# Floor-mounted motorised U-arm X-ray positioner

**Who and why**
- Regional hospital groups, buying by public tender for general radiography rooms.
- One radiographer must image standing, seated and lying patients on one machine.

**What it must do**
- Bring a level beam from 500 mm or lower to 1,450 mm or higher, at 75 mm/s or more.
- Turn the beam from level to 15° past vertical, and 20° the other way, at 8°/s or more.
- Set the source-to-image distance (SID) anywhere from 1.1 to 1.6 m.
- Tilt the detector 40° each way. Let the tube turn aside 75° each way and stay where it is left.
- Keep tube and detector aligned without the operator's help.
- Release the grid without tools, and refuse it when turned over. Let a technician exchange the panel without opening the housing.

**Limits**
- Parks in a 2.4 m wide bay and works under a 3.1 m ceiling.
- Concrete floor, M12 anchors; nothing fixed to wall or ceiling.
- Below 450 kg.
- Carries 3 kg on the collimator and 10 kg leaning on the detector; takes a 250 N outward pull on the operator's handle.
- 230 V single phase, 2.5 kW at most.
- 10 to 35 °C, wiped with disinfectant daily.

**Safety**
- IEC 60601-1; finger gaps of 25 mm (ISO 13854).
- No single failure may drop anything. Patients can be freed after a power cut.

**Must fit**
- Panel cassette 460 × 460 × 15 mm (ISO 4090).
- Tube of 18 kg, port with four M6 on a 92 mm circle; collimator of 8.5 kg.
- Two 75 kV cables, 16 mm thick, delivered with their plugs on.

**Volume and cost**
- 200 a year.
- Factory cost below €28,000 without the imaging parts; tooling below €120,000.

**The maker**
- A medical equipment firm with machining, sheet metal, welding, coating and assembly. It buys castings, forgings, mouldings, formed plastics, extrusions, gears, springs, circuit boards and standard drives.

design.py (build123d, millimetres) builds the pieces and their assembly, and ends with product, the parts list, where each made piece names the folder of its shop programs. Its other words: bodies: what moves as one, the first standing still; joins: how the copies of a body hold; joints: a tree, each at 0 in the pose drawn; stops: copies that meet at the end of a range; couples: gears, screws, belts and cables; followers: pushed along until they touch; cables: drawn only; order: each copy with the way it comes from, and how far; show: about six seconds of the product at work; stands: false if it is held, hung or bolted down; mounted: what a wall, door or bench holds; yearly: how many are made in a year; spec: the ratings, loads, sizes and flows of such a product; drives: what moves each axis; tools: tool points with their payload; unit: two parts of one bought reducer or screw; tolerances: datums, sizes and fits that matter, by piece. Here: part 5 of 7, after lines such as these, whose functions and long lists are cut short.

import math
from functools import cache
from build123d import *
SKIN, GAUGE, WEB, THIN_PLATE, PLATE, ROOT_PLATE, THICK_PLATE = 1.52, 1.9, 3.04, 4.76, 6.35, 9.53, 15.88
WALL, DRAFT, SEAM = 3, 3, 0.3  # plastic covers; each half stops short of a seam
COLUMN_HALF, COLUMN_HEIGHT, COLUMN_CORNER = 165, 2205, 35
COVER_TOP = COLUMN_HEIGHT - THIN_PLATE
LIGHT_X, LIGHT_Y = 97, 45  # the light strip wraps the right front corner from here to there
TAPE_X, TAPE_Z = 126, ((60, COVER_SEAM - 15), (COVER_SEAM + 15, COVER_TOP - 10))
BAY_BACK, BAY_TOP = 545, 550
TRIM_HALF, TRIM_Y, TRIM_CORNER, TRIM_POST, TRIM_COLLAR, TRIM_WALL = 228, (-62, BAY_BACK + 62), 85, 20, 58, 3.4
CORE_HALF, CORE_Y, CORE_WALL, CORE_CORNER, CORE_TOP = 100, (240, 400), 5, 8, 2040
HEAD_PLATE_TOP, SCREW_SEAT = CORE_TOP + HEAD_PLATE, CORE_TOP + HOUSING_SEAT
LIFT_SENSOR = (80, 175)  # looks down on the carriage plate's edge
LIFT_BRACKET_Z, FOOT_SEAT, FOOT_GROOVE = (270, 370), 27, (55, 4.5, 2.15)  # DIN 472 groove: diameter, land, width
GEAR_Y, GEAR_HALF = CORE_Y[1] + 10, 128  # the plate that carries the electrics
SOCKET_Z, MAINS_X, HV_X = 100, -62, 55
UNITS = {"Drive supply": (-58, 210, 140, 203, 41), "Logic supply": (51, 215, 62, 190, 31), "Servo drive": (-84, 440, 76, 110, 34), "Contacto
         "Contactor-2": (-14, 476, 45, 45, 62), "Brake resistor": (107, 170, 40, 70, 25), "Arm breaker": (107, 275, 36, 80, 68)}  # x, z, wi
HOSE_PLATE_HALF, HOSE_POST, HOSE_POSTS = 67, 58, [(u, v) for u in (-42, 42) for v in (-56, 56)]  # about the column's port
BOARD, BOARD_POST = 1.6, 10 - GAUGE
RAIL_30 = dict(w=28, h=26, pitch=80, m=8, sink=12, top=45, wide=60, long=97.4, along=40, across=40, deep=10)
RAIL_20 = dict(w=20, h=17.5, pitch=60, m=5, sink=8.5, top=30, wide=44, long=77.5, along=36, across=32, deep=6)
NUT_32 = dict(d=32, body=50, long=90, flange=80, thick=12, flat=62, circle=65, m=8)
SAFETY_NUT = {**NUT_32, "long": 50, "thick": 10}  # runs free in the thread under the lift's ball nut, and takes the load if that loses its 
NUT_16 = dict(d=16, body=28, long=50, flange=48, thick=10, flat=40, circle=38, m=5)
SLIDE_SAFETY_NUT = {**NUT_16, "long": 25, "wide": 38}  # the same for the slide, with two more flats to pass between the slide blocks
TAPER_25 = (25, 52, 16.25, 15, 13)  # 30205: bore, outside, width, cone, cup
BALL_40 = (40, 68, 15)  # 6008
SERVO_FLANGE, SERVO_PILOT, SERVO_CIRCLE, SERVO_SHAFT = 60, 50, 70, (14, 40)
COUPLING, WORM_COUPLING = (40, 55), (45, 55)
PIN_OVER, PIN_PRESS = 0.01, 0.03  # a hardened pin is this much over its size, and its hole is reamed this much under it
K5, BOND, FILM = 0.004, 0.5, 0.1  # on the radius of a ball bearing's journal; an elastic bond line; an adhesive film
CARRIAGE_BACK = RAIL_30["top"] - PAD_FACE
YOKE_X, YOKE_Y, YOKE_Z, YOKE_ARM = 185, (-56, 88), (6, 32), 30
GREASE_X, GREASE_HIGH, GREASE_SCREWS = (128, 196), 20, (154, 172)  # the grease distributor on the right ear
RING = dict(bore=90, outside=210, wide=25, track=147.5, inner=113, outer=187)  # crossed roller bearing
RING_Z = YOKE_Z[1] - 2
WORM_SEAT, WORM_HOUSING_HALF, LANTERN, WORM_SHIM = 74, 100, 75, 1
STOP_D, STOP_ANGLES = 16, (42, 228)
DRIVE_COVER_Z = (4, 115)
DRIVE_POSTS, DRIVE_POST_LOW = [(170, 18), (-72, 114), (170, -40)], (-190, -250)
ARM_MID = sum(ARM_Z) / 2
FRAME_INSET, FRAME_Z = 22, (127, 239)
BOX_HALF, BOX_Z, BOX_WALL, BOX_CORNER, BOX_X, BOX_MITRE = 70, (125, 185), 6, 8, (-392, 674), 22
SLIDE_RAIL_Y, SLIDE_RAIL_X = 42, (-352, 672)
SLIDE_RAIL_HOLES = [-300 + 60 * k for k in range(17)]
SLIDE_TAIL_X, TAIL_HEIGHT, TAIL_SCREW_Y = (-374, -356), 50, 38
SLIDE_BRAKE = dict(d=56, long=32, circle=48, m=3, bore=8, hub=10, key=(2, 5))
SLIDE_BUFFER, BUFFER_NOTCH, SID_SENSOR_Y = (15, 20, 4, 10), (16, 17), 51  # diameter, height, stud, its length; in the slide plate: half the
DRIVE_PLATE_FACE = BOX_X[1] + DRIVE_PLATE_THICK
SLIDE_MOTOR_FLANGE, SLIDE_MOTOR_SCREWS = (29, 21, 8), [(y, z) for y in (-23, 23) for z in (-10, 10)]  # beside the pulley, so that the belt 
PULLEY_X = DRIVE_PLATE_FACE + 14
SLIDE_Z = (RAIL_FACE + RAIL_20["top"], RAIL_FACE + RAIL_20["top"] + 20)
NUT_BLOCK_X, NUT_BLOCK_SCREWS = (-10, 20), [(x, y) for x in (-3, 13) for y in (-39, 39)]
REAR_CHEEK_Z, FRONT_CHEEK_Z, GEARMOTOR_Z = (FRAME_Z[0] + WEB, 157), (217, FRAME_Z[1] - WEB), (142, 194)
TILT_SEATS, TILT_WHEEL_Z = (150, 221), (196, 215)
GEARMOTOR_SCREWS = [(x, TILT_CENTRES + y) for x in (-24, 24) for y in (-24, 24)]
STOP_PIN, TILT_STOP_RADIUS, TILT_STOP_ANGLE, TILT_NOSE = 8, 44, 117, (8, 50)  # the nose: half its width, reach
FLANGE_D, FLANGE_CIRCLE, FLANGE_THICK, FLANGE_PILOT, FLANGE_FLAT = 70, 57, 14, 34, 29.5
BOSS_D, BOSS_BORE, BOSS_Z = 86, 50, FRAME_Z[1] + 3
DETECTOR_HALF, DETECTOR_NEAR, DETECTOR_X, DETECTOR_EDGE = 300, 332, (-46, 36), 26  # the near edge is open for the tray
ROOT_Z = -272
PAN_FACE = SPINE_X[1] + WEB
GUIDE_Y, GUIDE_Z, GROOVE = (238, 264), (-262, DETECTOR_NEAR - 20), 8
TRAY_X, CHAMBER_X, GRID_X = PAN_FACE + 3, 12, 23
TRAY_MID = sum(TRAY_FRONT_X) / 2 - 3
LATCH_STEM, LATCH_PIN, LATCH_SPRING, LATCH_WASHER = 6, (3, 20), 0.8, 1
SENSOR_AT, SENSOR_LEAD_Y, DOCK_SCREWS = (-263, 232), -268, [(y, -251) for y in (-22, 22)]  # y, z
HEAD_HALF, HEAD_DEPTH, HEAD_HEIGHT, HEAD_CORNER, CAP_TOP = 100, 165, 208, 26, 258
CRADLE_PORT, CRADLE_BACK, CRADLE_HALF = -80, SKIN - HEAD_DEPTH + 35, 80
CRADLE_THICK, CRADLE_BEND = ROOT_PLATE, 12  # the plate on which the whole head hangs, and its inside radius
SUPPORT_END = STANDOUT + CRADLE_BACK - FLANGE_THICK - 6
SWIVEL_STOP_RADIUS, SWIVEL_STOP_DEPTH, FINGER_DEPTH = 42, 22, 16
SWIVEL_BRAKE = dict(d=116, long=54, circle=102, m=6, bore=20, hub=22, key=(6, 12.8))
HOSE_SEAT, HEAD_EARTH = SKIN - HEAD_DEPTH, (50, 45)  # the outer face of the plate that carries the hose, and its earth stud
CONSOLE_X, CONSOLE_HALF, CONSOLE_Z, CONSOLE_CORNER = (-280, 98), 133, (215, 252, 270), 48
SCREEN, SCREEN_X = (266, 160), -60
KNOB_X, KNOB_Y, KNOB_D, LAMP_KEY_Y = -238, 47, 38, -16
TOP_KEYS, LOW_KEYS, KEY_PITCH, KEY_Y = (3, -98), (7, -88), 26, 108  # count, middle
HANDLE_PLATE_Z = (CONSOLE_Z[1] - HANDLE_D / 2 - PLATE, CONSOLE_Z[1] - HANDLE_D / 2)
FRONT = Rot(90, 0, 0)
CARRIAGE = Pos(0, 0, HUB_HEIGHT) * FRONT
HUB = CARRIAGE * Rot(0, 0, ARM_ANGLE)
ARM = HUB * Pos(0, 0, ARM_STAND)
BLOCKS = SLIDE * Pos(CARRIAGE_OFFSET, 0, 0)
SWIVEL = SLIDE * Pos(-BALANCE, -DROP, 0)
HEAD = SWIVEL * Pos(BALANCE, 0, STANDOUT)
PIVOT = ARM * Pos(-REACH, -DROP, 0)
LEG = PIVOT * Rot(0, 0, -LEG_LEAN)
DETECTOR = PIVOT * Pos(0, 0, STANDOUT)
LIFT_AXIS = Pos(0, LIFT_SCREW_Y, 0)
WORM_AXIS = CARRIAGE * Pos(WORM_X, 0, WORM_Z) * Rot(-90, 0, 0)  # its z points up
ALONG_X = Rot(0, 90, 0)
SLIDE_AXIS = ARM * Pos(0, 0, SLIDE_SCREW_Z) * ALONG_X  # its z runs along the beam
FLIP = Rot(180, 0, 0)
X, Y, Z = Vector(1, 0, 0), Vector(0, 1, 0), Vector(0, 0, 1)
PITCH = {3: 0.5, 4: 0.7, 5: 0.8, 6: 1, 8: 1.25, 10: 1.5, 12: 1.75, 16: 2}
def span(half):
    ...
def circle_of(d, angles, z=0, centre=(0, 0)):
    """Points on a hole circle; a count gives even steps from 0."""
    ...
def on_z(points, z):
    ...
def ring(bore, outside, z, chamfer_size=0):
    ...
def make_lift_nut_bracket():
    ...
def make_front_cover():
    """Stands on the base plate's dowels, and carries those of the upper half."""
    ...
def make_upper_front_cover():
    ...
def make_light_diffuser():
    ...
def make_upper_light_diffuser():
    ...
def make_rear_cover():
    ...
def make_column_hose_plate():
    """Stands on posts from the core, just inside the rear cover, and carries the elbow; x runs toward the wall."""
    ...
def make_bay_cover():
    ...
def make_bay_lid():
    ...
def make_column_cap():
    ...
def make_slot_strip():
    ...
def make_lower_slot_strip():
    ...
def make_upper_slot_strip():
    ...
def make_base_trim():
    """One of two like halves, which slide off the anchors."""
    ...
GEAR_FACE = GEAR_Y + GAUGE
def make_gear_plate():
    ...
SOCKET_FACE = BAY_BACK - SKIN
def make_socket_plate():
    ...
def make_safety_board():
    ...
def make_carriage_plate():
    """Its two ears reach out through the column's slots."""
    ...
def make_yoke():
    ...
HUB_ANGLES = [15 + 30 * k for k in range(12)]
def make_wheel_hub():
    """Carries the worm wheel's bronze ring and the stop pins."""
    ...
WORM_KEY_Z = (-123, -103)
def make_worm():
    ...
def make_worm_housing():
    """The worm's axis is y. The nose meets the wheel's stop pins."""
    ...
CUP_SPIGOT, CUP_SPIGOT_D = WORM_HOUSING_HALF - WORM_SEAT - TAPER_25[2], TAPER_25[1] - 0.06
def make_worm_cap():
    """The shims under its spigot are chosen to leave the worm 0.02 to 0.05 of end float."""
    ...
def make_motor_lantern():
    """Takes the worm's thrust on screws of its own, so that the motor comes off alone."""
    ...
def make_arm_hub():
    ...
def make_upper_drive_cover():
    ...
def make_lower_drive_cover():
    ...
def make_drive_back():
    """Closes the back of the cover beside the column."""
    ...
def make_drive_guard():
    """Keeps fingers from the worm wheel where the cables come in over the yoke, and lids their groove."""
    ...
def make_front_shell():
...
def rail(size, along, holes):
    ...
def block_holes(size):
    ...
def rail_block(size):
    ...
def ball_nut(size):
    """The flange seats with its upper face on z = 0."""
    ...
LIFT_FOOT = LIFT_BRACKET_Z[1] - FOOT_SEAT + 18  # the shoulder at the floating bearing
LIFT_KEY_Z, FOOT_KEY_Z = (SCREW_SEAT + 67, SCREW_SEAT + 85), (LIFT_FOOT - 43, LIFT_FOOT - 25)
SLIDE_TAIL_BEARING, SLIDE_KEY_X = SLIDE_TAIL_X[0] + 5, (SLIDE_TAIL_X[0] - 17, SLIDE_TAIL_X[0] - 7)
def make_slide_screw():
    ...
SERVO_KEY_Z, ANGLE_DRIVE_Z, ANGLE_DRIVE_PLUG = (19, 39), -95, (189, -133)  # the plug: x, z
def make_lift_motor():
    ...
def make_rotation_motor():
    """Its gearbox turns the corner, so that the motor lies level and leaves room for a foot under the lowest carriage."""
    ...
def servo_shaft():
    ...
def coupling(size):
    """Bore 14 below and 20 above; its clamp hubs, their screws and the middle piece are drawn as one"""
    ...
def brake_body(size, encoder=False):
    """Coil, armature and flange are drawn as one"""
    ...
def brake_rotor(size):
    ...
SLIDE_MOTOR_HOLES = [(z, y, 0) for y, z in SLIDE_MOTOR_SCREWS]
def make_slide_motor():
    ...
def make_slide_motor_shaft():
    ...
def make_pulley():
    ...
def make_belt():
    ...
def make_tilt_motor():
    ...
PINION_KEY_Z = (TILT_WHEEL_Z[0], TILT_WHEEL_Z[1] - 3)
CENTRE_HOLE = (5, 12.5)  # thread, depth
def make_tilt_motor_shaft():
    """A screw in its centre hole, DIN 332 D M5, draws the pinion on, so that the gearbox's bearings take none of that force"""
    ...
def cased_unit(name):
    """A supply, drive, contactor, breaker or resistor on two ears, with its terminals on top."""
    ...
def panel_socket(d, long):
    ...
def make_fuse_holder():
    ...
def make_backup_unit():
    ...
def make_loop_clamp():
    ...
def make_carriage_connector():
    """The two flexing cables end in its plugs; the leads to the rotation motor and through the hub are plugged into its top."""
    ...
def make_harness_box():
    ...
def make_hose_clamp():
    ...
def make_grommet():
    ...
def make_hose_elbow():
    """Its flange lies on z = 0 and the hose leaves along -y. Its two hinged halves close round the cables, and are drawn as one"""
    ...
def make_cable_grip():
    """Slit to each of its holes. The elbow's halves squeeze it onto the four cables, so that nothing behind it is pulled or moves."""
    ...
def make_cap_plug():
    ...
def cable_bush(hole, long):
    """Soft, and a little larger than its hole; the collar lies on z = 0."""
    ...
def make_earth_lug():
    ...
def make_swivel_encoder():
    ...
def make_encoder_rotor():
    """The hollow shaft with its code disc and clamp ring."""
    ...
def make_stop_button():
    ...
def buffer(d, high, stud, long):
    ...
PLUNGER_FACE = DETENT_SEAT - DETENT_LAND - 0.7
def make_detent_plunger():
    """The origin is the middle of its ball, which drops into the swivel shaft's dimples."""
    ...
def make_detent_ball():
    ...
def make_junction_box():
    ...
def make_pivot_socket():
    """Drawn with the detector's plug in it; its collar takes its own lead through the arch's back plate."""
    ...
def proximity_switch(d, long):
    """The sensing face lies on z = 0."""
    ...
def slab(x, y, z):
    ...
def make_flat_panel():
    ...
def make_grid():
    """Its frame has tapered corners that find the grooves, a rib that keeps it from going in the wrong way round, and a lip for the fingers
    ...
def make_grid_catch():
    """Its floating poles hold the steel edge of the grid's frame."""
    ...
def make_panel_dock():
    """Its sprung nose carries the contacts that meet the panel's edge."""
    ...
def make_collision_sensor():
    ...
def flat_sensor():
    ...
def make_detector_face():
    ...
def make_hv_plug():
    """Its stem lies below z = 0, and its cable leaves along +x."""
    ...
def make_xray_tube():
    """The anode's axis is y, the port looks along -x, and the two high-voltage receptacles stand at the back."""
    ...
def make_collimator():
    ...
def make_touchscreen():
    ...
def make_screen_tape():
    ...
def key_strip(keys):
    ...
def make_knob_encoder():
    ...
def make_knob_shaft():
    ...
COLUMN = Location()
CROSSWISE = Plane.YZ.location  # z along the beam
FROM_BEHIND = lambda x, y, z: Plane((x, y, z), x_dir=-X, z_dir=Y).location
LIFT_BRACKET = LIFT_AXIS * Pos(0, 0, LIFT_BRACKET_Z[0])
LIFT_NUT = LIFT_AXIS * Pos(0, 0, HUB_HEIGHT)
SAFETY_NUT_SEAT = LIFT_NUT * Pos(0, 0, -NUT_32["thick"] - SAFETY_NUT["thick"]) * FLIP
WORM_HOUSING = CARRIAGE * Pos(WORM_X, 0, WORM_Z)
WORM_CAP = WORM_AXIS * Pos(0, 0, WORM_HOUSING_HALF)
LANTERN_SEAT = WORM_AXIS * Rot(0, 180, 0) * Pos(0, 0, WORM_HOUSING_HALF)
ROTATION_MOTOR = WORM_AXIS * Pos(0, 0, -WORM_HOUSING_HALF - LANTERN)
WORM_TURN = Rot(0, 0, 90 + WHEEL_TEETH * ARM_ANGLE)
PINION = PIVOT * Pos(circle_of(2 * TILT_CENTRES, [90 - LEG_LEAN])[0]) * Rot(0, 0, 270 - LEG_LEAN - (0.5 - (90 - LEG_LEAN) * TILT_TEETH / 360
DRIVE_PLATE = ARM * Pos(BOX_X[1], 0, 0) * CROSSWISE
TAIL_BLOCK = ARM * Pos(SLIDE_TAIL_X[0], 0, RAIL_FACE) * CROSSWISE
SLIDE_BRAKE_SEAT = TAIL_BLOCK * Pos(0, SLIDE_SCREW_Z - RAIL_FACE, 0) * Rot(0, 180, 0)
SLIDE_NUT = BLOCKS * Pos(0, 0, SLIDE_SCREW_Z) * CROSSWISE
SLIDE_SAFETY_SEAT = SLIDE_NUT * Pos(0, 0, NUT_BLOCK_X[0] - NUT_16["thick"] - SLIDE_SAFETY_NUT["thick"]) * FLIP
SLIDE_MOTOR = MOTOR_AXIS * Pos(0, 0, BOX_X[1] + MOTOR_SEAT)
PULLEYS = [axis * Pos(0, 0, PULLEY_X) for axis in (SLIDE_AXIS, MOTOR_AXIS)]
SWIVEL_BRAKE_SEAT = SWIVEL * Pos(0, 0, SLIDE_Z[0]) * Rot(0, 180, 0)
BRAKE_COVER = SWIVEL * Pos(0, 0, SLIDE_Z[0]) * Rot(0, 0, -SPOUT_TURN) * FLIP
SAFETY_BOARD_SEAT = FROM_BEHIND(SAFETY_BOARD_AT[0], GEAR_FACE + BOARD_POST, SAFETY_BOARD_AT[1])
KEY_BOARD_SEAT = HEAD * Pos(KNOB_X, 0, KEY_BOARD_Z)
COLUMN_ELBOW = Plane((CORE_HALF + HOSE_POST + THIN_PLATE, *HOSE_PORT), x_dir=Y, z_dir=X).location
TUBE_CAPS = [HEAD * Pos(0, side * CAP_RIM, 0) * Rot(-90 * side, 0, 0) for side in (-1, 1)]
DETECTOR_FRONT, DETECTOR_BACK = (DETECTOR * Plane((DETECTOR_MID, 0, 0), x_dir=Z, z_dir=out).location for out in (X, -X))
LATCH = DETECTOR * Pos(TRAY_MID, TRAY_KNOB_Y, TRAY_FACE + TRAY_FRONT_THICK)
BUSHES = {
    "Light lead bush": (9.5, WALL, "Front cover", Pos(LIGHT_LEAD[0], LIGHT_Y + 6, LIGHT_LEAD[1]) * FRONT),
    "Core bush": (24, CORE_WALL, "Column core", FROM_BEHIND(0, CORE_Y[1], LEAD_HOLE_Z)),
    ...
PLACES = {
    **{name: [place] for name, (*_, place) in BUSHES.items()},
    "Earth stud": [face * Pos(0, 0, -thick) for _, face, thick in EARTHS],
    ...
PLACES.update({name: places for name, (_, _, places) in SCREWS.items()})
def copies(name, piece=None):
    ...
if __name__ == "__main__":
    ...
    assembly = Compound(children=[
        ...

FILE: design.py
        LIFT_AXIS * Pos(0, 0, LIFT_FOOT - 15) * ball_bearing(25, 52, 15, False),  # Foot bearing outer ring-1
        LIFT_AXIS * Pos(0, 0, LIFT_FOOT - 15) * ball_bearing(25, 52, 15, True),  # Foot bearing inner ring-1
        LIFT_AXIS * Pos(0, 0, LIFT_FOOT - 18) * turned(ring(44, 51.5, (0, 3))),  # Foot bearing spring-1
        LIFT_AXIS * Pos(0, 0, LIFT_BRACKET_Z[1] - FOOT_GROOVE[1] - 2.1) * bore_circlip(FOOT_GROOVE[0] - 0.04, 2),  # Foot bearing circlip-1
        LIFT_BRACKET * Pos(0, 0, 18) * coupling(COUPLING),  # Lift coupling-1
        LIFT_BRACKET * Rot(0, 0, 180) * make_lift_motor(),  # Lift motor-1
        LIFT_BRACKET * servo_shaft(),  # Lift motor shaft-1
        LIFT_BRACKET * key(SERVO_SHAFT[0], 5, 5, 3, SERVO_KEY_Z),  # Lift motor key-1
        LIFT_AXIS * key(20, 6, 6, 3.5, FOOT_KEY_Z),  # Lift coupling key-1
        Pos(*LIFT_SENSOR, CORE_TOP - 5) * FLIP * proximity_switch(12, 40),  # Lift position sensor-1
        Pos(*LIFT_SENSOR, SCREW_SEAT) * panel_nut(12, 17),  # Lift sensor nut-1
        *copies("Lift buffer", buffer(30, 40, 8, 12)),  # Lift buffer
        *copies("Lift limit switch", proximity_switch(12, 64)),  # Lift limit switch
        *copies("Lift switch nut", panel_nut(12, 17)),  # Lift switch nut
        COLUMN * make_loop_clamp(),  # Loop clamp-1
        COLUMN * make_hose_clamp(),  # Hose clamp-1
        COLUMN * make_harness_box(),  # Harness box-1
        COLUMN * make_backup_unit(),  # Backup unit-1
        *copies("Core bush", cable_bush(*BUSHES["Core bush"][:2])),  # Core bush
        *copies("Head plate bush", cable_bush(*BUSHES["Head plate bush"][:2])),  # Head plate bush
        COLUMN * make_gear_plate(),  # Gear plate-1
        *copies("Gear plate post", standoff(5, GEAR_Y - CORE_Y[1], 6)),  # Gear plate post
        *copies("Gear plate rivet nut", make_rivet_nut()),  # Gear plate rivet nut
        *copies("Gear plate bush", cable_bush(*BUSHES["Gear plate bush"][:2])),  # Gear plate bush
        *copies("Board post", turned(ring(3, 4.2, (0, GAUGE + BOARD_POST)))),  # Board post
        FROM_BEHIND(UNITS["Drive supply"][0], GEAR_FACE, UNITS["Drive supply"][1]) * cased_unit("Drive supply"),  # Drive supply-1
        FROM_BEHIND(UNITS["Logic supply"][0], GEAR_FACE, UNITS["Logic supply"][1]) * cased_unit("Logic supply"),  # Logic supply-1
        FROM_BEHIND(UNITS["Servo drive"][0], GEAR_FACE, UNITS["Servo drive"][1]) * cased_unit("Servo drive"),  # Servo drive-1
        *copies("Contactor", cased_unit("Contactor-1")),  # Contactor
        FROM_BEHIND(UNITS["Arm breaker"][0], GEAR_FACE, UNITS["Arm breaker"][1]) * cased_unit("Arm breaker"),  # Arm breaker-1
        FROM_BEHIND(UNITS["Brake resistor"][0], GEAR_FACE, UNITS["Brake resistor"][1]) * cased_unit("Brake resistor"),  # Brake resistor-1
        *copies("Earth stud", turned([(0, 0), (2.5, 0), (2.5, 16, 0.6), (0, 16)])),  # Earth stud
        *copies("Earth lug", make_earth_lug()),  # Earth lug
        *copies("Earth lock washer", turned(ring(5.1, 9.2, (0, 1.2)))),  # Earth lock washer
        *copies("Earth nut", panel_nut(5, 8, 4.7)),  # Earth nut
        SAFETY_BOARD_SEAT * make_safety_board(),  # Safety board-1
        COLUMN * make_socket_plate(),  # Socket plate-1
        *copies("Socket plate rivet nut", make_rivet_nut()),  # Socket plate rivet nut
        *copies("Fuse holder", make_fuse_holder()),  # Fuse holder
        *copies("Fuse holder nut", panel_nut(12, 15)),  # Fuse holder nut
        FROM_BEHIND(MAINS_X, SOCKET_FACE, SOCKET_Z) * panel_socket(25, 26),  # Mains inlet-1
        FROM_BEHIND(MAINS_X, SOCKET_FACE - GAUGE - 4, SOCKET_Z) * panel_nut(25, 30),  # Mains inlet nut-1
        *copies("Signal socket", panel_socket(16, 18)),  # Signal socket
        *copies("Signal socket nut", panel_nut(16, 19)),  # Signal socket nut
        FROM_BEHIND(HV_X, SOCKET_FACE, SOCKET_Z) * make_grommet(),  # Cable grommet-1
        *copies("Base trim", make_base_trim()),  # Base trim
        *copies("Trim post", standoff(4, TRIM_POST, 8)),  # Trim post
        *copies("Cover dowel", dowel(4, 30)),  # Cover dowel
        COLUMN * make_front_cover(),  # Front cover-1
        *copies("Seam dowel", dowel(4, 30)),  # Seam dowel
        COLUMN * make_upper_front_cover(),  # Upper front cover-1
        *copies("Light lead bush", cable_bush(*BUSHES["Light lead bush"][:2])),  # Light lead bush
        COLUMN * make_light_diffuser(),  # Light diffuser-1
        COLUMN * make_upper_light_diffuser(),  # Upper light diffuser-1
        Pos(TAPE_X, LIGHT_Y + 6, 0) * slab(span(6), (-2.5, 0), TAPE_Z[0]),  # Light strip-1
        Pos(TAPE_X, LIGHT_Y + 6, 0) * slab(span(6), (-2.5, 0), TAPE_Z[1]),  # Upper light strip-1
        COLUMN * make_bay_cover(),  # Bay cover-1
        Pos(0, 0, BAY_TOP) * make_bay_lid(),  # Bay lid-1
        COLUMN * make_rear_cover(),  # Rear cover-1
        *copies("Slot strip", make_slot_strip()),  # Slot strip
        *copies("Lower slot strip", make_lower_slot_strip()),  # Lower slot strip
        *copies("Upper slot strip", make_upper_slot_strip()),  # Upper slot strip
        *copies("Hose plate post", standoff(5, HOSE_POST, 6)),  # Hose plate post
        COLUMN_ELBOW * make_column_hose_plate(),  # Column hose plate-1
        *copies("Hose elbow", make_hose_elbow()),  # Hose elbow
        *copies("Cable grip", make_cable_grip()),  # Cable grip
        *copies("Stop button", make_stop_button()),  # Stop button
        *copies("Stop button nut", panel_nut(22, 27)),  # Stop button nut
        *copies("Cap post", standoff(5, COVER_TOP - HEAD_PLATE_TOP, 10)),  # Cap post
        Pos(0, 0, COVER_TOP) * make_column_cap(),  # Column cap-1
        LIFT_AXIS * Pos(0, 0, COLUMN_HEIGHT) * make_cap_plug(),  # Cap plug-1
        *copies("Lift block", rail_block(RAIL_30)),  # Lift block
        CARRIAGE * Pos(0, 0, CARRIAGE_BACK) * make_carriage_plate(),  # Carriage plate-1
        CARRIAGE * make_carriage_connector(),  # Carriage connector-1
        CARRIAGE * Pos(0, YOKE_Y[1], CARRIAGE_BACK) * make_grease_distributor(),  # Grease distributor-1
        *copies("Grease nipple", make_grease_nipple()),  # Grease nipple
        LIFT_NUT * make_lift_nut_bracket(),  # Lift nut bracket-1
        LIFT_NUT * ball_nut(NUT_32),  # Lift ball nut-1
        SAFETY_NUT_SEAT * ball_nut(SAFETY_NUT),  # Lift safety nut-1
        CARRIAGE * make_yoke(),  # Yoke-1
        CARRIAGE * Pos(0, 0, RING_Z) * make_ring_outer(),  # Crossed roller outer ring-1
        WORM_HOUSING * make_worm_housing(),  # Worm housing-1
        *copies("Worm housing dowel", dowel(8, 32)),  # Worm housing dowel
        WORM_AXIS * WORM_TURN * make_worm(),  # Worm-1
        WORM_AXIS * WORM_TURN * key(20, 6, 6, 3.5, WORM_KEY_Z),  # Worm key-1
        *copies("Worm bearing cup", taper_bearing(TAPER_25, False)),  # Worm bearing cup
        *copies("Worm bearing cone", taper_bearing(TAPER_25, True)),  # Worm bearing cone
        WORM_CAP * make_worm_cap(),  # Worm cap-1
        WORM_CAP * Pos(0, 0, -CUP_SPIGOT) * turned(ring(42, CUP_SPIGOT_D, (0, WORM_SHIM))),  # Worm shim-1
        LANTERN_SEAT * make_motor_lantern(),  # Motor lantern-1
        ROTATION_MOTOR * WORM_TURN * Pos(0, 0, 18) * coupling(WORM_COUPLING),  # Worm coupling-1
        ROTATION_MOTOR * make_rotation_motor(),  # Rotation motor-1
        ROTATION_MOTOR * WORM_TURN * servo_shaft(),  # Rotation motor shaft-1
        ROTATION_MOTOR * WORM_TURN * key(SERVO_SHAFT[0], 5, 5, 3, SERVO_KEY_Z),  # Rotation motor key-1
        CARRIAGE * Pos(0, 0, YOKE_Z[1]) * make_drive_back(),  # Drive back-1
        *copies("Drive back rivet nut", make_rivet_nut()),  # Drive back rivet nut
        CARRIAGE * Pos(0, 0, YOKE_Z[1]) * make_drive_guard(),  # Drive guard-1
        *copies("Guard bush", cable_bush(*BUSHES["Guard bush"][:2])),  # Guard bush
        *copies("Drive cover post", standoff(4, DRIVE_COVER_Z[1] - WALL - YOKE_Z[1], 8)),  # Drive cover post
        CARRIAGE * Pos(*DRIVE_POST_LOW, YOKE_Z[1] + GAUGE) * standoff(4, DRIVE_COVER_Z[1] - WALL - YOKE_Z[1] - GAUGE, 10),  # Low cover post-1
        CARRIAGE * Pos(0, 0, DRIVE_COVER_Z[0]) * make_upper_drive_cover(),  # Upper drive cover-1
        CARRIAGE * Pos(0, 0, DRIVE_COVER_Z[0]) * make_lower_drive_cover(),  # Lower drive cover-1
        HUB * Pos(0, 0, RING_Z) * make_ring_inner(),  # Crossed roller inner ring-1
        HUB * make_wheel_hub(),  # Wheel hub-1
        HUB * make_worm_wheel(),  # Worm wheel-1
        *copies("Rotation stop pin", dowel(STOP_D + PIN_OVER, 40)),  # Rotation stop pin
        HUB * make_arm_hub(),  # Arm hub-1
        ARM * make_beam(),  # Beam-1
        *copies("Slide rail pad", make_slide_rail_pad()),  # Slide rail pad
        *copies("Beam end lug", make_beam_end_lug()),  # Beam end lug
        ARM * Pos(0, BOX_HALF, 0) * Rot(-90, 0, 0) * make_arch_foot(),  # Arch foot-1
        *copies("Beam bush", cable_bush(*BUSHES["Beam bush"][:2])),  # Beam bush
        *copies("Beam lead bush", cable_bush(*BUSHES["Beam lead bush"][:2])),  # Beam lead bush
        ARM * Pos(0, 0, FRAME_Z[0]) * make_arch_back_plate(),  # Arch back plate-1
        *copies("Arch rivet nut", make_rivet_nut()),  # Arch rivet nut
        ARM * Pos(0, 0, WEB_Z[1]) * make_arch_front_plate(),  # Arch front plate-1
        ARM * make_outer_web(),  # Outer web-1
        ARM * make_inner_web(),  # Inner web-1
        ARM * Pos(0, 0, BOX_Z[0] + BOX_WALL) * make_trim_weight(),  # Trim weight-1
        ARM * Pos(0, 0, WEB_Z[1]) * make_junction_box(),  # Junction box-1
        LEG * Pos(0, 0, FRAME_Z[0]) * make_pivot_socket(),  # Pivot socket-1
        ARM * Pos(0, 0, ARM_MID) * make_front_shell(),  # Arch front shell-1
        ARM * Pos(0, 0, ARM_MID) * FLIP * make_arch_rear_shell(),  # Arch rear shell-1
        ARM * Pos(0, 0, ARM_MID) * FLIP * make_leg_rear_shell(),  # Leg rear shell-1
        *copies("Shell post", make_shell_post()),  # Shell post
        *copies("Shell pad", make_shell_pad()),  # Shell pad
        PIVOT * Pos(0, 0, BOSS_Z) * make_pivot_boss(),  # Pivot boss-1
        ARM * make_beam_cover(),  # Beam cover-1
        ARM * make_beam_slot_strip(),  # Beam slot strip-1
        ARM * Pos(BEAM_COVER_X[1], 0, 0) * CROSSWISE * make_beam_end_cap(),  # Beam end cap-1
        *copies("Slide rail", rail(RAIL_20, SLIDE_RAIL_X, SLIDE_RAIL_HOLES)),  # Slide rail
        DRIVE_PLATE * make_slide_drive_plate(),  # Slide drive plate-1
        *copies("Drive plate dowel", dowel(6, 35)),  # Drive plate dowel
        TAIL_BLOCK * make_slide_tail_block(),  # Slide tail block-1
        SLIDE_BRAKE_SEAT * brake_body(SLIDE_BRAKE),  # Slide brake-1
        SLIDE_AXIS * Pos(0, 0, SLIDE_TAIL_X[0]) * FLIP * brake_rotor(SLIDE_BRAKE),  # Slide brake rotor-1
        SLIDE_AXIS * key(SLIDE_BRAKE["bore"], 2, 2, 1.2, SLIDE_KEY_X),  # Slide brake key-1
        ARM * Pos(SLIDE_TAIL_X[1], SID_SENSOR_Y, SLIDE_MID) * ALONG_X * proximity_switch(12, 40),  # SID sensor-1
        ARM * Pos(SLIDE_TAIL_X[0] - 4, SID_SENSOR_Y, SLIDE_MID) * ALONG_X * panel_nut(12, 17),  # SID sensor nut-1
        SLIDE_AXIS * make_slide_screw(),  # Slide ball screw-1
        *copies("Slide bearing outer ring", ball_bearing(12, 28, 8, False)),  # Slide bearing outer ring
        *copies("Slide bearing inner ring", ball_bearing(12, 28, 8, True)),  # Slide bearing inner ring
        SLIDE_AXIS * Pos(0, 0, SLIDE_TAIL_BEARING) * ball_bearing(10, 26, 8, False),  # Tail bearing outer ring-1
        SLIDE_AXIS * Pos(0, 0, SLIDE_TAIL_BEARING) * ball_bearing(10, 26, 8, True),  # Tail bearing inner ring-1
        SLIDE_AXIS * Pos(0, 0, SLIDE_TAIL_BEARING - 1.05) * shaft_circlip(9.64, 1),  # Tail circlip-1
        SLIDE_AXIS * Pos(0, 0, DRIVE_PLATE_FACE) * lock_nut(12, 22, 8),  # Slide lock nut-1
        SLIDE_MOTOR * make_slide_motor(),  # Slide motor-1
        SLIDE_MOTOR * make_slide_motor_shaft(),  # Slide motor shaft-1
        *copies("Pulley", make_pulley()),  # Pulley
        PULLEYS[0] * make_belt(),  # Slide belt-1
        *copies("Slide buffer", buffer(*SLIDE_BUFFER)),  # Slide buffer
        *copies("Slide limit switch", proximity_switch(8, 24)),  # Slide limit switch
        *copies("Slide switch nut", panel_nut(8, 13)),  # Slide switch nut
        LEG * make_rear_cheek(),  # Rear cheek-1
        LEG * make_front_cheek(),  # Front cheek-1

        *copies("Tilt bearing outer ring", deep_groove_bearing(BALL_40, False)),  # Tilt bearing outer ring
        *copies("Tilt bearing inner ring", deep_groove_bearing(BALL_40, True)),  # Tilt bearing inner ring
        PIVOT * Pos(0, 0, TILT_NUT) * turned(ring(40.1, 50, (0, 1))),  # Tilt washer-1
        LEG * make_tilt_motor(),  # Tilt motor-1
        PINION * make_tilt_motor_shaft(),  # Tilt motor shaft-1
        PINION * key(14, *PINION_KEY[:2], 3, PINION_KEY_Z),  # Pinion key-1
        PINION * make_tilt_pinion(),  # Tilt pinion-1
        PIVOT * make_tilt_wheel(),  # Tilt wheel-1
        *copies("Tilt stop pin", dowel(STOP_PIN + PIN_OVER, 30)),  # Tilt stop pin
        PIVOT * make_tilt_shaft(),  # Tilt shaft-1
        *copies("Tilt shaft bush", cable_bush(*BUSHES["Tilt shaft bush"][:2])),  # Tilt shaft bush
        PIVOT * key(40, *TILT_KEY[:2], 5, TILT_KEY_Z),  # Tilt key-1
        PIVOT * Pos(0, 0, TILT_NUT) * FLIP * lock_nut(40, 58, 9),  # Tilt lock nut-1
        DETECTOR * Pos(0, 0, ROOT_Z) * make_root_plate(),  # Root plate-1
        *copies("Detector spine", make_detector_spine()),  # Detector spine
        *copies("Spine rivet nut", make_rivet_nut()),  # Spine rivet nut
        DETECTOR * make_grid_catch(),  # Grid catch-1
        DETECTOR * make_detector_pan(),  # Detector pan-1
        DETECTOR * slab((PAN_FACE, PAN_FACE + 0.5), span(220), span(220)),  # Lead backstop-1
        *copies("Detector guide", make_detector_guide()),  # Detector guide
        *copies("Guide tape", slab((-BOND, 0), span(9.5), span(280))),  # Guide tape
        DETECTOR_FRONT * make_detector_front(),  # Detector front shell-1
        DETECTOR_BACK * make_detector_back(),  # Detector back shell-1
        *copies("Guard sensor", flat_sensor()),  # Guard sensor
        DETECTOR_FRONT * RECEIVER_SEAT.location * flat_sensor(),  # Remote receiver-1
        DETECTOR * Pos(DETECTOR_X[1], 0, 0) * CROSSWISE * make_detector_face(),  # Detector face-1
        DETECTOR * Pos(DETECTOR_X[1], *SENSOR_AT) * CROSSWISE * make_collision_sensor(),  # Collision sensor-1
        DETECTOR * slab((CHAMBER_X, CHAMBER_X + 6), span(GUIDE_Y[0] + GROOVE - 0.2), (ROOT_Z + ROOT_PLATE + 0.2, GUIDE_Z[1] - 0.2)),  # Ion chamber-1
        DETECTOR * make_panel_dock(),  # Panel dock-1
        DETECTOR * Pos(0, 0, GUIDE_Z[1]) * make_slot_plate(),  # Slot plate-1
        *copies("Mouth cap", make_mouth_cap()),  # Mouth cap
        DETECTOR * make_panel_tray(),  # Panel tray-1
        DETECTOR * make_flat_panel(),  # Flat panel-1
        DETECTOR * Pos(0, 0, TRAY_FACE) * make_tray_front(),  # Tray front-1
        DETECTOR * Pos(TRAY_MID, 0, TRAY_FACE + TRAY_FRONT_THICK) * make_tray_handle(),  # Tray handle-1
        *copies("Tray buffer", turned([(0, -3), (4.2, -3), (5, 0), (0, 0)])),  # Tray buffer
        LATCH * make_tray_knob(),  # Tray knob-1
        LATCH * Pos(0, 0, -TRAY_FRONT_THICK - GAUGE - LATCH_SPRING) * turned(ring(6.4, 12, (0, LATCH_SPRING))),  # Latch spring-1
        LATCH * Pos(0, 0, LATCH_PIN_Z + LATCH_PIN[0] / 2) * turned(ring(LATCH_STEM, 12, (0, LATCH_WASHER))),  # Latch washer-1
        LATCH * Pos(0, LATCH_PIN[1] / 2, LATCH_PIN_Z) * FRONT * dowel(*LATCH_PIN),  # Latch pin-1
        DETECTOR * make_grid(),  # Grid-1
        *copies("Slide block", rail_block(RAIL_20)),  # Slide block
        BLOCKS * Pos(0, 0, SLIDE_Z[0]) * make_slide_plate(),  # Slide plate-1
        SLIDE_NUT * make_slide_nut_block(),  # Slide nut block-1
        SLIDE_NUT * Pos(0, 0, NUT_BLOCK_X[0]) * ball_nut(NUT_16),  # Slide ball nut-1
        SLIDE_SAFETY_SEAT * ball_nut(SLIDE_SAFETY_NUT),  # Slide safety nut-1
        SWIVEL * make_tube_support(),  # Tube support-1
        *copies("Swivel stop pin", dowel(STOP_PIN + PIN_OVER, 40)),  # Swivel stop pin
        *copies("Detent plunger", make_detent_plunger()),  # Detent plunger
        *copies("Detent ball", make_detent_ball()),  # Detent ball
        SWIVEL * Pos(0, 0, SUPPORT_END - BALL_40[2]) * deep_groove_bearing(BALL_40, False),  # Front swivel bearing outer ring-1
        SWIVEL * Pos(0, 0, SUPPORT_END - BALL_40[2]) * deep_groove_bearing(BALL_40, True),  # Front swivel bearing inner ring-1
        SWIVEL * Pos(0, 0, SWIVEL_NUT) * ball_bearing(25, 52, 15, False),  # Rear swivel bearing outer ring-1
        SWIVEL * Pos(0, 0, SWIVEL_NUT) * ball_bearing(25, 52, 15, True),  # Rear swivel bearing inner ring-1
        SWIVEL_BRAKE_SEAT * brake_body(SWIVEL_BRAKE, encoder=True),  # Swivel brake-1
        SWIVEL * Pos(0, 0, SLIDE_Z[0]) * FLIP * brake_rotor(SWIVEL_BRAKE),  # Swivel brake rotor-1
        BRAKE_COVER * Pos(0, 0, SWIVEL_BRAKE["long"]) * make_swivel_encoder(),  # Swivel encoder-1
        BRAKE_COVER * Pos(0, 0, SWIVEL_BRAKE["long"]) * make_encoder_rotor(),  # Swivel encoder rotor-1
        BRAKE_COVER * make_brake_cover(),  # Brake cover-1
        SWIVEL * make_swivel_shaft(),  # Swivel shaft-1
        SWIVEL * Pos(0, 0, SWIVEL_NUT) * FLIP * lock_nut(25, 38, 8),  # Swivel lock nut-1
        SWIVEL * key(20, 6, 6, 3.5, SWIVEL_KEY_Z),  # Swivel brake key-1
        SWIVEL * Pos(0, FLANGE_D / 2 - FINGER_DEPTH, SWIVEL_FLANGE - FLANGE_THICK / 2) * Rot(-90, 0, 0) * dowel(STOP_PIN + PIN_OVER, 28),  # Swivel stop finger-1
        HEAD * make_tube_cradle(),  # Tube cradle-1
        *copies("Cradle bush", cable_bush(*BUSHES["Cradle bush"][:2])),  # Cradle bush
        HEAD * make_xray_tube(),  # X-ray tube-1
        *copies("High-voltage plug", make_hv_plug()),  # High-voltage plug
        HEAD * Pos(0, 0, CRADLE_FRONT - CRADLE_THICK) * make_head_weight(),  # Head weight-1
        HEAD * make_collimator(),  # Collimator-1
        *copies("Head cover post", standoff(4, CRADLE_BACK - HOSE_SEAT - THIN_PLATE, 6)),  # Head cover post
        HEAD * make_tube_hose_plate(),  # Tube hose plate-1
        HEAD * make_head_back(),  # Head back cover-1
        HEAD * make_upper_back_cover(),  # Upper back cover-1
        HEAD * make_head_front(),  # Head front cover-1
        TUBE_CAPS[0] * make_tube_cap(),  # Lower tube cap-1
        TUBE_CAPS[1] * make_tube_cap(),  # Upper tube cap-1
        HEAD * Pos(0, 0, HEAD_DEPTH) * make_console_mount(),  # Console mount-1
        *copies("Mount bush", cable_bush(*BUSHES["Mount bush"][:2])),  # Mount bush
        HEAD * make_console_back(),  # Console back-1
        HEAD * make_console_front(),  # Console front-1
        HEAD * Pos(0, 0, CONSOLE_Z[1]) * make_loop_handle(),  # Loop handle-1
        HEAD * Pos(0, 0, HANDLE_PLATE_Z[0]) * make_handle_plate(),  # Handle plate-1
        HEAD * make_handle_stub(),  # Handle stub-1
        *copies("Handle plate bush", cable_bush(*BUSHES["Handle plate bush"][:2])),  # Handle plate bush
        HEAD * Pos(SCREEN_X, 0, 0) * make_touchscreen(),  # Touchscreen-1
        HEAD * Pos(SCREEN_X, 0, 0) * make_screen_tape(),  # Screen tape-1
        HEAD * Pos(TOP_KEYS[1], KEY_Y, CONSOLE_Z[2] - 1) * key_strip(TOP_KEYS),  # Upper key strip-1
        HEAD * Pos(LOW_KEYS[1], -KEY_Y, CONSOLE_Z[2] - 1) * key_strip(LOW_KEYS),  # Lower key strip-1
        HEAD * Pos(KNOB_X, LAMP_KEY_Y, CONSOLE_Z[2] - 1.5) * key_strip((1,)),  # Lamp key-1
        KEY_BOARD_SEAT * make_key_board(),  # Key board-1
        *copies("Knob encoder", make_knob_encoder()),  # Knob encoder
        *copies("Knob shaft", make_knob_shaft()),  # Knob shaft
        *copies("Collimator knob", make_collimator_knob()),  # Collimator knob
        *copies("Lift rail screw"),  # Lift rail screw
        *copies("Screw housing screw"),  # Screw housing screw
        *copies("Lift brake screw"),  # Lift brake screw
        *copies("Motor bracket screw"),  # Motor bracket screw
        *copies("Lift motor screw"),  # Lift motor screw
        *copies("Cable clamp screw"),  # Cable clamp screw
        *copies("Backup unit screw"),  # Backup unit screw
        *copies("Harness box screw"),  # Harness box screw
        *copies("Base earth screw"),  # Base earth screw
        *copies("Gear plate screw, thread lock"),  # Gear plate screw, thread lock
        *copies("Unit screw, thread lock"),  # Unit screw, thread lock
        *copies("Safety board screw"),  # Safety board screw
        *copies("Socket plate screw"),  # Socket plate screw
        *copies("Bay cover screw"),  # Bay cover screw
        *copies("Bay lid screw"),  # Bay lid screw
        *copies("Rear cover screw"),  # Rear cover screw
        *copies("Trim screw"),  # Trim screw
        *copies("Column cap screw"),  # Column cap screw
        *copies("Column elbow screw"),  # Column elbow screw
        *copies("Column hose plate screw"),  # Column hose plate screw
        *copies("Lift block screw"),  # Lift block screw
        *copies("Connector screw"),  # Connector screw
        *copies("Distributor screw"),  # Distributor screw
        *copies("Lift nut screw"),  # Lift nut screw
        *copies("Nut bracket screw"),  # Nut bracket screw
        *copies("Yoke screw"),  # Yoke screw
        *copies("Ring screw"),  # Ring screw
        *copies("Worm housing screw"),  # Worm housing screw
        *copies("Worm cap screw"),  # Worm cap screw
        *copies("Lantern screw"),  # Lantern screw
        *copies("Rotation motor screw"),  # Rotation motor screw
        *copies("Drive back screw, thread lock"),  # Drive back screw, thread lock
        *copies("Drive cover screw"),  # Drive cover screw
        *copies("Worm wheel screw, thread lock"),  # Worm wheel screw, thread lock
        *copies("Hub screw"),  # Hub screw
        *copies("Weight screw"),  # Weight screw
        *copies("Slide rail screw"),  # Slide rail screw
        *copies("Tail block screw"),  # Tail block screw
        *copies("Slide brake screw"),  # Slide brake screw
        *copies("Drive plate screw"),  # Drive plate screw
        *copies("Slide motor screw"),  # Slide motor screw
        *copies("Rear cheek screw, thread lock"),  # Rear cheek screw, thread lock
        *copies("Front cheek screw, thread lock"),  # Front cheek screw, thread lock
        *copies("Tilt motor screw"),  # Tilt motor screw
        *copies("Rear shell screw"),  # Rear shell screw
        *copies("Shell post screw"),  # Shell post screw
        *copies("Junction box screw"),  # Junction box screw
        *copies("Pivot socket screw"),  # Pivot socket screw
        *copies("Beam cover screw"),  # Beam cover screw
        *copies("End cap screw"),  # End cap screw
        *copies("Screw pulley set screw, thread lock"),  # Screw pulley set screw, thread lock
        *copies("Motor pulley set screw, thread lock"),  # Motor pulley set screw, thread lock
        *copies("Slide block screw"),  # Slide block screw
        *copies("Nut block screw"),  # Nut block screw
        *copies("Slide nut screw"),  # Slide nut screw
        *copies("Support screw"),  # Support screw
        *copies("Swivel brake screw"),  # Swivel brake screw
        *copies("Brake cover screw"),  # Brake cover screw
        *copies("Tilt wheel set screw, thread lock"),  # Tilt wheel set screw, thread lock
        *copies("Root screw"),  # Root screw
        *copies("Grid catch screw"),  # Grid catch screw
        *copies("Pan screw"),  # Pan screw
        *copies("Guide screw, thread lock"),  # Guide screw, thread lock
        *copies("Dock screw"),  # Dock screw
        *copies("Detector back screw"),  # Detector back screw
        *copies("Mouth cap screw"),  # Mouth cap screw
        *copies("Tray stop screw, thread lock"),  # Tray stop screw, thread lock
        *copies("Panel screw"),  # Panel screw
        *copies("Tray handle screw"),  # Tray handle screw
        *copies("Cradle screw"),  # Cradle screw
        *copies("Head weight screw, thread lock"),  # Head weight screw, thread lock
        *copies("Tube screw"),  # Tube screw
        *copies("Collimator screw"),  # Collimator screw
        *copies("Head back screw"),  # Head back screw
        *copies("Head elbow screw"),  # Head elbow screw
        *copies("Tube hose plate screw, thread lock"),  # Tube hose plate screw, thread lock
        *copies("Tube cap screw"),  # Tube cap screw
        *copies("Mount screw"),  # Mount screw
        *copies("Neck screw"),  # Neck screw
        *copies("Stub screw"),  # Stub screw
        *copies("Console screw"),  # Console screw
        *copies("Handle plate screw"),  # Handle plate screw
        *copies("Key board screw"),  # Key board screw
        *copies("Knob set screw"),  # Knob set screw
    ])


# ================================================================ the product
def every(*names):
    """All copies of these pieces; a name with a number is that copy."""
    return [copy for name in names for copy in ([name] if name.rpartition("-")[2].isdigit() else [f"{name}-{k + 1}" for k in range(len(PLACES.get(name, [0])))])]


def spot(frame, point=(0, 0, 0)):
    return [round(v, 3) for v in (frame * Pos(point)).position]


def way(frame, direction=Z):
    return [round(v, 6) for v in (frame * Pos(direction)).position - frame.position]


def made(material, finish, **more):
    return {"material": material, "finish": finish, **more}


def bought(name, grams=None, finish="bright steel", material="steel", threads=(), **more):
    return {"bought": name, "finish": finish, "material": material, **({"grams": grams} if grams else {}), **({"threads": list(threads)} if threads else {}), **more}


def tapped(points, out, m, depth, pitch=None):
    return [{"male": False, "d": m, "pitch": pitch or PITCH[m], "from": list(p), "to": list(Vector(p) - out * depth)} for p in points]


def threaded(d, pitch, z, male=True):
    return [{"male": male, "d": d, "pitch": pitch, "from": [0, 0, z[0]], "to": [0, 0, z[1]]}]


def post(m, long, stud):
    return bought(f"hexagon standoff M{m} x {long:.0f}, male and female", finish="zinc steel", threads=threaded(m, PITCH[m], (0, -stud)) + tapped([(0, 0, long)], Z, m, min(long - 1.5, 12)))


def nut(name, d, pitch, thick):
    return bought(name, threads=threaded(d, pitch, (0, thick), male=False))


STEEL, ALLOY, SHEET, PROFILE = "mild steel S235", "aluminium 6061-T6", "aluminium 5052-H32", "aluminium 6063-T6"
WHITE, WHITE_PLASTIC, GREY, FRAME_GREY, BLACK = "#efeee8 paint", "#efeee8 plastic", "#5f6560 plastic", "#8d9094 paint", "#1c1c1c plastic"
LIFT_GUIDE, SLIDE_GUIDE = "profile rail and carriage 30, standard, 1600 long, 38.7 kN", "profile rail and carriage 20, standard, 1024 long, 17.8 kN"
LIFT_SCREW, SLIDE_SCREW = "ball screw and nut 32 x 10 with safety nut, thread 1695 long, 47.1 kN", "ball screw and nut 16 x 5 with safety nut, thread 1035 long, 13.5 kN"
LIFT_MOTOR = "servo motor 48 V 400 W 3000 rpm with planetary gearbox 5 to 1, 6 N m, absolute encoder and brake 6.5 N m at the output"
ROTATION_MOTOR_NAME = "servo motor 48 V 600 W 3000 rpm with right-angle planetary gearbox 25 to 1, 44 N m, absolute encoder and brake 50 N m at the output"
SLIDE_MOTOR_NAME = "brushless servo motor 48 V 150 W 3000 rpm with planetary gearbox 3 to 1, 1.35 N m, CAN drive with safe torque off, absolute encoder and brake 1.5 N m at the output"
TILT_MOTOR = "brushless servo gear motor 48 V 60 W with planetary and worm gearbox 1000 to 1, 28 N m, CAN drive with safe torque off, absolute encoder and brake 45 N m at the output"
CROSSED_ROLLER = "bolted crossed roller bearing 90 x 210 x 25, static 76.8 kN"
BEARING_30205, BEARING_6008 = "taper roller bearing 30205, 25 x 52 x 16.25", "ball bearing 6008, 40 x 68 x 15"
BEARING_7001 = "sealed angular contact ball bearing 7001, 30 degrees, 12 x 28 x 8"  # two, back to back under the lock nut: the head hangs on them with the arm upright
LIFT_BRAKE_NAME, SWIVEL_BRAKE_NAME = "spring-applied flange brake 16 N m, 24 V, bore 20, 128 x 57.4, three M6 on 112", "permanent-magnet friction brake 40 N m, closed without power, 24 V, bore 20, 116 x 54"
SLIDE_BRAKE_NAME, PLUNGER = "spring-applied holding brake 1.5 N m, 24 V, bore 8, 56 x 32, three M3 on 48", "ball plunger M16 x 24 with thread lock patch and heavy spring, 70 to 140 N"
SWIVEL_ENCODER = "optical absolute encoder 40 mm with hollow shaft 12 and clamp ring, 24 V, CAN"
JAW_COUPLING, KNOB_ENCODER = "jaw coupling with keyed clamp hubs 40 x 55, bores 14 and 20, 34 N m", "rotary encoder 12 mm with detents, shaft 6"

PIECES = {
    "Base plate": made(STEEL, FRAME_GREY), "Column core": made(STEEL, FRAME_GREY), "Rail pad": made(STEEL, FRAME_GREY), "Head plate": made(STEEL, FRAME_GREY),
    "Screw housing": made(ALLOY, "aluminium"), "Lift motor bracket": made(ALLOY, "aluminium"), "Lift nut bracket": made(ALLOY, "aluminium"),
    "Gear plate": made("galvanised steel DX51D", "zinc steel"), "Socket plate": made("galvanised steel DX51D", "zinc steel"), "Safety board": made("FR4", "green plastic"),
    "Base trim": made("ABS", WHITE_PLASTIC), "Front cover": made(PROFILE, WHITE), "Light diffuser": made("acrylic", "#8496ff plastic"), "Bay cover": made(SHEET, WHITE), "Bay lid": made(SHEET, WHITE),
    "Rear cover": made(SHEET, WHITE), "Slot strip": made(PROFILE, "black anodised aluminium"), "Column cap": made(SHEET, WHITE),
    "Upper front cover": made(PROFILE, WHITE), "Upper light diffuser": made("acrylic", "#8496ff plastic"), "Column hose plate": made(STEEL, WHITE),
    "Lower slot strip": made(PROFILE, "black anodised aluminium"), "Upper slot strip": made(PROFILE, "black anodised aluminium"),
    "Carriage plate": made(STEEL, WHITE), "Yoke": made("ductile iron", WHITE), "Worm housing": made(ALLOY, "aluminium"), "Worm": made("alloy steel 42CrMo4", "bright steel"),
    "Worm cap": made(ALLOY, "aluminium"), "Motor lantern": made(ALLOY, "aluminium"), "Drive back": made(STEEL, WHITE), "Drive guard": made(STEEL, WHITE),
    "Upper drive cover": made("ABS", WHITE_PLASTIC), "Lower drive cover": made("ABS", WHITE_PLASTIC),
    "Wheel hub": made("steel C45", "blackened steel"), "Arm hub": made(ALLOY, "aluminium"),
    "Beam": made(STEEL, FRAME_GREY), "Beam end lug": made(STEEL, FRAME_GREY), "Arch foot": made(STEEL, FRAME_GREY), "Arch back plate": made(STEEL, FRAME_GREY), "Arch front plate": made(STEEL, FRAME_GREY),
    "Outer web": made(STEEL, FRAME_GREY), "Inner web": made(STEEL, FRAME_GREY), "Slide rail pad": made(STEEL, FRAME_GREY), "Trim weight": made(STEEL, "zinc steel"),
    "Arch front shell": made("ABS", WHITE_PLASTIC), "Arch rear shell": made("ABS", WHITE_PLASTIC), "Leg rear shell": made("ABS", WHITE_PLASTIC),
    "Shell post": made("ABS", WHITE_PLASTIC), "Shell pad": made("ABS", WHITE_PLASTIC),
    "Pivot boss": made("ABS", WHITE_PLASTIC), "Beam cover": made(PROFILE, WHITE), "Beam slot strip": made(PROFILE, "black anodised aluminium"), "Beam end cap": made("ABS", WHITE_PLASTIC),
    "Slide drive plate": made(ALLOY, "aluminium"), "Slide tail block": made(ALLOY, "aluminium"), "Slide plate": made(ALLOY, WHITE), "Slide nut block": made(ALLOY, "aluminium"),
    "Rear cheek": made(ALLOY, "aluminium"), "Front cheek": made(ALLOY, "aluminium"), "Tilt pinion": made("alloy steel 42CrMo4", "blackened steel"), "Tilt wheel": made("alloy steel 42CrMo4", "blackened steel"),
    "Tilt shaft": made("steel C45", "blackened steel", threads=threaded(40, 1.5, TILT_THREAD)),
    "Root plate": made(STEEL, FRAME_GREY), "Detector spine": made(STEEL, FRAME_GREY), "Detector pan": made(SHEET, "aluminium"), "Detector guide": made(PROFILE, "aluminium"),
    "Detector front shell": made("PC-ABS", WHITE_PLASTIC), "Detector back shell": made("PC-ABS", WHITE_PLASTIC),
    "Slot plate": made(SHEET, "#141816 paint"), "Mouth cap": made("ABS", "#b4b2a8 plastic"), "Panel tray": made(SHEET, "aluminium"), "Tray front": made(ALLOY, "#b9b7a4 paint"),
    "Tray handle": made(SHEET, WHITE), "Tray knob": made(ALLOY, "black anodised aluminium"),
    "Tube support": made(ALLOY, WHITE), "Swivel shaft": made("steel C45", "blackened steel", threads=threaded(25, 1.5, SWIVEL_THREAD)), "Brake cover": made("ABS", WHITE_PLASTIC),
    "Tube cradle": made(STEEL, FRAME_GREY), "Head weight": made(STEEL, "zinc steel"), "Head back cover": made(SHEET, WHITE), "Head front cover": made(SHEET, WHITE), "Lower tube cap": made("ABS", GREY),
    "Tube hose plate": made(STEEL, WHITE), "Upper back cover": made(SHEET, WHITE),
    "Console mount": made(ALLOY, "aluminium"), "Console back": made("PC-ABS", WHITE_PLASTIC), "Console front": made("PC-ABS", WHITE_PLASTIC), "Loop handle": made(STEEL, WHITE),
    "Handle plate": made(STEEL, WHITE), "Handle stub": made(STEEL, WHITE), "Key board": made("FR4", "green plastic"), "Collimator knob": made(ALLOY, "#d9d9d4 paint"),
}
for name, piece in PIECES.items():
    piece["folder"] = name.lower().replace(" ", "_")
PIECES.update({
    "Upper tube cap": made("ABS", "#dcddd4 plastic", folder="lower_tube_cap"),
    "Lift rail": bought(LIFT_GUIDE, 7150, "ground steel"), "Lift block": bought(LIFT_GUIDE, 880, "ground steel", threads=tapped(block_holes(RAIL_30), Z, 8, RAIL_30["deep"])),
    "Slide rail": bought(SLIDE_GUIDE, 2260, "ground steel"), "Slide block": bought(SLIDE_GUIDE, 300, "ground steel", threads=tapped(block_holes(RAIL_20), Z, 5, RAIL_20["deep"])),
    "Lift ball screw": bought(LIFT_SCREW, 10200, threads=threaded(32, 10, (LIFT_FOOT, SCREW_SEAT)) + threaded(25, 1.5, (SCREW_SEAT + 46, SCREW_SEAT + 62))),
    "Lift ball nut": bought(LIFT_SCREW, 935, "grey steel", threads=threaded(32, 10, (-12, 78), male=False)),
    "Lift safety nut": bought(LIFT_SCREW, 600, "grey steel"),
    "Slide ball screw": bought(SLIDE_SCREW, 1500, threads=threaded(16, 5, (SLIDE_TAIL_BEARING + 8, BOX_X[1])) + threaded(12, 1, (DRIVE_PLATE_FACE - 1, PULLEY_X))),
    "Slide ball nut": bought(SLIDE_SCREW, 200, "grey steel", threads=threaded(16, 5, (-10, 40), male=False)),
    "Slide safety nut": bought(SLIDE_SCREW, 140, "grey steel"),
    "Lift bearing cup": bought(BEARING_30205, 50), "Lift bearing cone": bought(BEARING_30205, 100), "Worm bearing cup": bought(BEARING_30205, 50), "Worm bearing cone": bought(BEARING_30205, 100),
    "Worm wheel": bought("throated worm wheel ring in centrifugally cast tin bronze CuSn12, module 4, 60 teeth, hobbed to its worm", 4700, "bronze", "phosphor bronze"),
    "Worm shim": bought("shim ring DIN 988 42 x 52, chosen from 0.5 to 1.5 thick"), "Tilt washer": bought("shim ring DIN 988 40 x 50 x 1"),
    "Grease nipple": bought("grease nipple DIN 71412 A M6", 2, "zinc steel", threads=threaded(6, 1, (0, -5.5))),
    "Grease distributor": bought("progressive grease distributor with five outlets for 4 mm lines", 150, "zinc steel", threads=tapped([(GREASE_X[1], GREASE_HIGH / 2, THICK_PLATE / 2)], X, 6, 8)),
    **{f"{name} bearing {part} ring": {"bought": f"BEARING {size}"} for name, size in (("Foot", 6205), ("Tail", 6000), ("Rear swivel", 6205)) for part in ("inner", "outer")},
    **{f"{name} bearing {part} ring": bought(BEARING_6008, grams) for name in ("Tilt", "Front swivel") for part, grams in (("inner", 70), ("outer", 120))},
    "Slide bearing inner ring": bought(BEARING_7001, 8), "Slide bearing outer ring": bought(BEARING_7001, 13),
    "Crossed roller outer ring": bought(CROSSED_ROLLER, 2900), "Crossed roller inner ring": bought(CROSSED_ROLLER, 2000, threads=tapped(circle_of(RING["inner"], HUB_ANGLES, RING["wide"]), Z, 8, RING["wide"])),
    "Lift lock nut": nut("self-locking shaft nut M25 x 1.5", 25, 1.5, 8), "Swivel lock nut": nut("self-locking shaft nut M25 x 1.5", 25, 1.5, 8),
    "Slide lock nut": nut("self-locking shaft nut M12 x 1", 12, 1, 8), "Tilt lock nut": nut("self-locking shaft nut M40 x 1.5", 40, 1.5, 9),
    "Lift brake key": bought("parallel key DIN 6885 A 6 x 6 x 18"), "Swivel brake key": bought("parallel key DIN 6885 A 6 x 6 x 20"),
    "Lift coupling key": bought("parallel key DIN 6885 A 6 x 6 x 18"), "Lift motor key": bought("parallel key DIN 6885 A 5 x 5 x 20"),
    "Worm key": bought("parallel key DIN 6885 A 6 x 6 x 20"), "Rotation motor key": bought("parallel key DIN 6885 A 5 x 5 x 20"), "Slide brake key": bought("parallel key DIN 6885 A 2 x 2 x 10"),
    "Tilt key": bought("parallel key DIN 6885 A 12 x 8 x 30"), "Pinion key": bought("parallel key DIN 6885 A 5 x 5 x 16"),
    "Lift brake": bought(LIFT_BRAKE_NAME, 3300, "black paint"), "Lift brake rotor": bought(LIFT_BRAKE_NAME, 250),
    "Slide brake": bought(SLIDE_BRAKE_NAME, 400, "black paint"), "Slide brake rotor": bought(SLIDE_BRAKE_NAME, 30),
    "Swivel brake": bought(SWIVEL_BRAKE_NAME, 2700, "black paint", threads=tapped(ENCODER_HOLES, Z, 4, 10)), "Swivel brake rotor": bought(SWIVEL_BRAKE_NAME, 400),
    "Swivel encoder": bought(SWIVEL_ENCODER, 60, BLACK, "plastic"), "Swivel encoder rotor": bought(SWIVEL_ENCODER, 25),
    "Lift motor": bought(LIFT_MOTOR, 3100, "black paint", "aluminium"), "Lift motor shaft": bought(LIFT_MOTOR, 100),
    "Rotation motor": bought(ROTATION_MOTOR_NAME, 4300, "black paint", "aluminium"), "Rotation motor shaft": bought(ROTATION_MOTOR_NAME, 100),
    "Slide motor": bought(SLIDE_MOTOR_NAME, 1200, "black paint", threads=tapped(SLIDE_MOTOR_HOLES, Z, 4, SLIDE_MOTOR_FLANGE[2])), "Slide motor shaft": bought(SLIDE_MOTOR_NAME, 40),
    "Tilt motor": bought(TILT_MOTOR, 2000, "black paint", threads=tapped(on_z(GEARMOTOR_SCREWS, GEARMOTOR_Z[0]), -Z, 5, 10)), "Tilt motor shaft": bought(TILT_MOTOR, 70, threads=tapped([(0, 0, TILT_WHEEL_Z[1] - 1)], Z, *CENTRE_HOLE)),
    "Lift coupling": bought(JAW_COUPLING, 150, "aluminium", "aluminium"),
    "Worm coupling": bought("all-steel Oldham coupling with keyed clamp hubs 45 x 55, bores 14 and 20, 65 N m", 520, "blackened steel"),
    "Pulley": bought("timing pulley HTD 5M, 20 teeth, bore 10", 35, "aluminium", "aluminium", tapped([(0, 11.5, 4)], Y, 4, 6.5)),
    "Slide belt": bought("timing belt HTD 5M, 5 mm pitch, 9 wide, endless, 210 long, 42 teeth", 7, "black rubber", "rubber", flexible=True),
    "Lift buffer": bought("polyurethane buffer 30 x 40, 90 Shore A, with stud M8", 45, "black rubber", "rubber PU", threaded(8, 1.25, (0, -12))),
    "Slide buffer": bought("polyurethane buffer 15 x 20, 90 Shore A, with stud M4", 6, "black rubber", "rubber PU", threaded(4, PITCH[4], (0, -SLIDE_BUFFER[3]))), "Tray buffer": {"bought": "FOOT 10x3"},
    "SID sensor": bought("optical distance sensor M12 x 1, range 1 m, 24 V", 25, "nickel", "brass", threaded(12, 1, (0, -40))), "SID sensor nut": nut("sensor nut M12 x 1", 12, 1, 4),
    "Lift position sensor": bought("optical distance sensor M12 x 1, range 2 m, 24 V", 25, "nickel", "brass", threaded(12, 1, (0, -40))), "Lift sensor nut": nut("sensor nut M12 x 1", 12, 1, 4),
    "Lift limit switch": bought("inductive proximity switch M12 x 1, range 4 mm, 24 V, normally closed", 30, "nickel", "brass", threaded(12, 1, (0, -64))), "Lift switch nut": nut("sensor nut M12 x 1", 12, 1, 4),
    "Slide limit switch": bought("inductive proximity switch M8 x 1, range 2 mm, 24 V, normally closed", 10, "nickel", "brass", threaded(8, 1, (0, -24))), "Slide switch nut": nut("sensor nut M8 x 1", 8, 1, 4),
    "Detent plunger": bought(PLUNGER, 24, "blackened steel", threads=threaded(16, PITCH[16], (PLUNGER_FACE, PLUNGER_FACE - 24))), "Detent ball": bought(PLUNGER, 4),
    "Latch spring": bought("light wave spring 12 x 6.4 of 0.15 strip, 1.8 free and 0.8 fitted, 30 N", material="spring steel"), "Latch washer": bought("shim ring DIN 988 6 x 12 x 1"), "Latch pin": {"bought": "ISO2338 3x20"},
    "Foot bearing spring": bought("multi-wave bearing preload washer 51.5 x 44, 6 free and 3 fitted, 150 N", 5),
    "Junction box": bought("distribution box with keyed sockets, 48 V 16 A, 24 V, CAN and Ethernet", 120, BLACK, "PA6"),
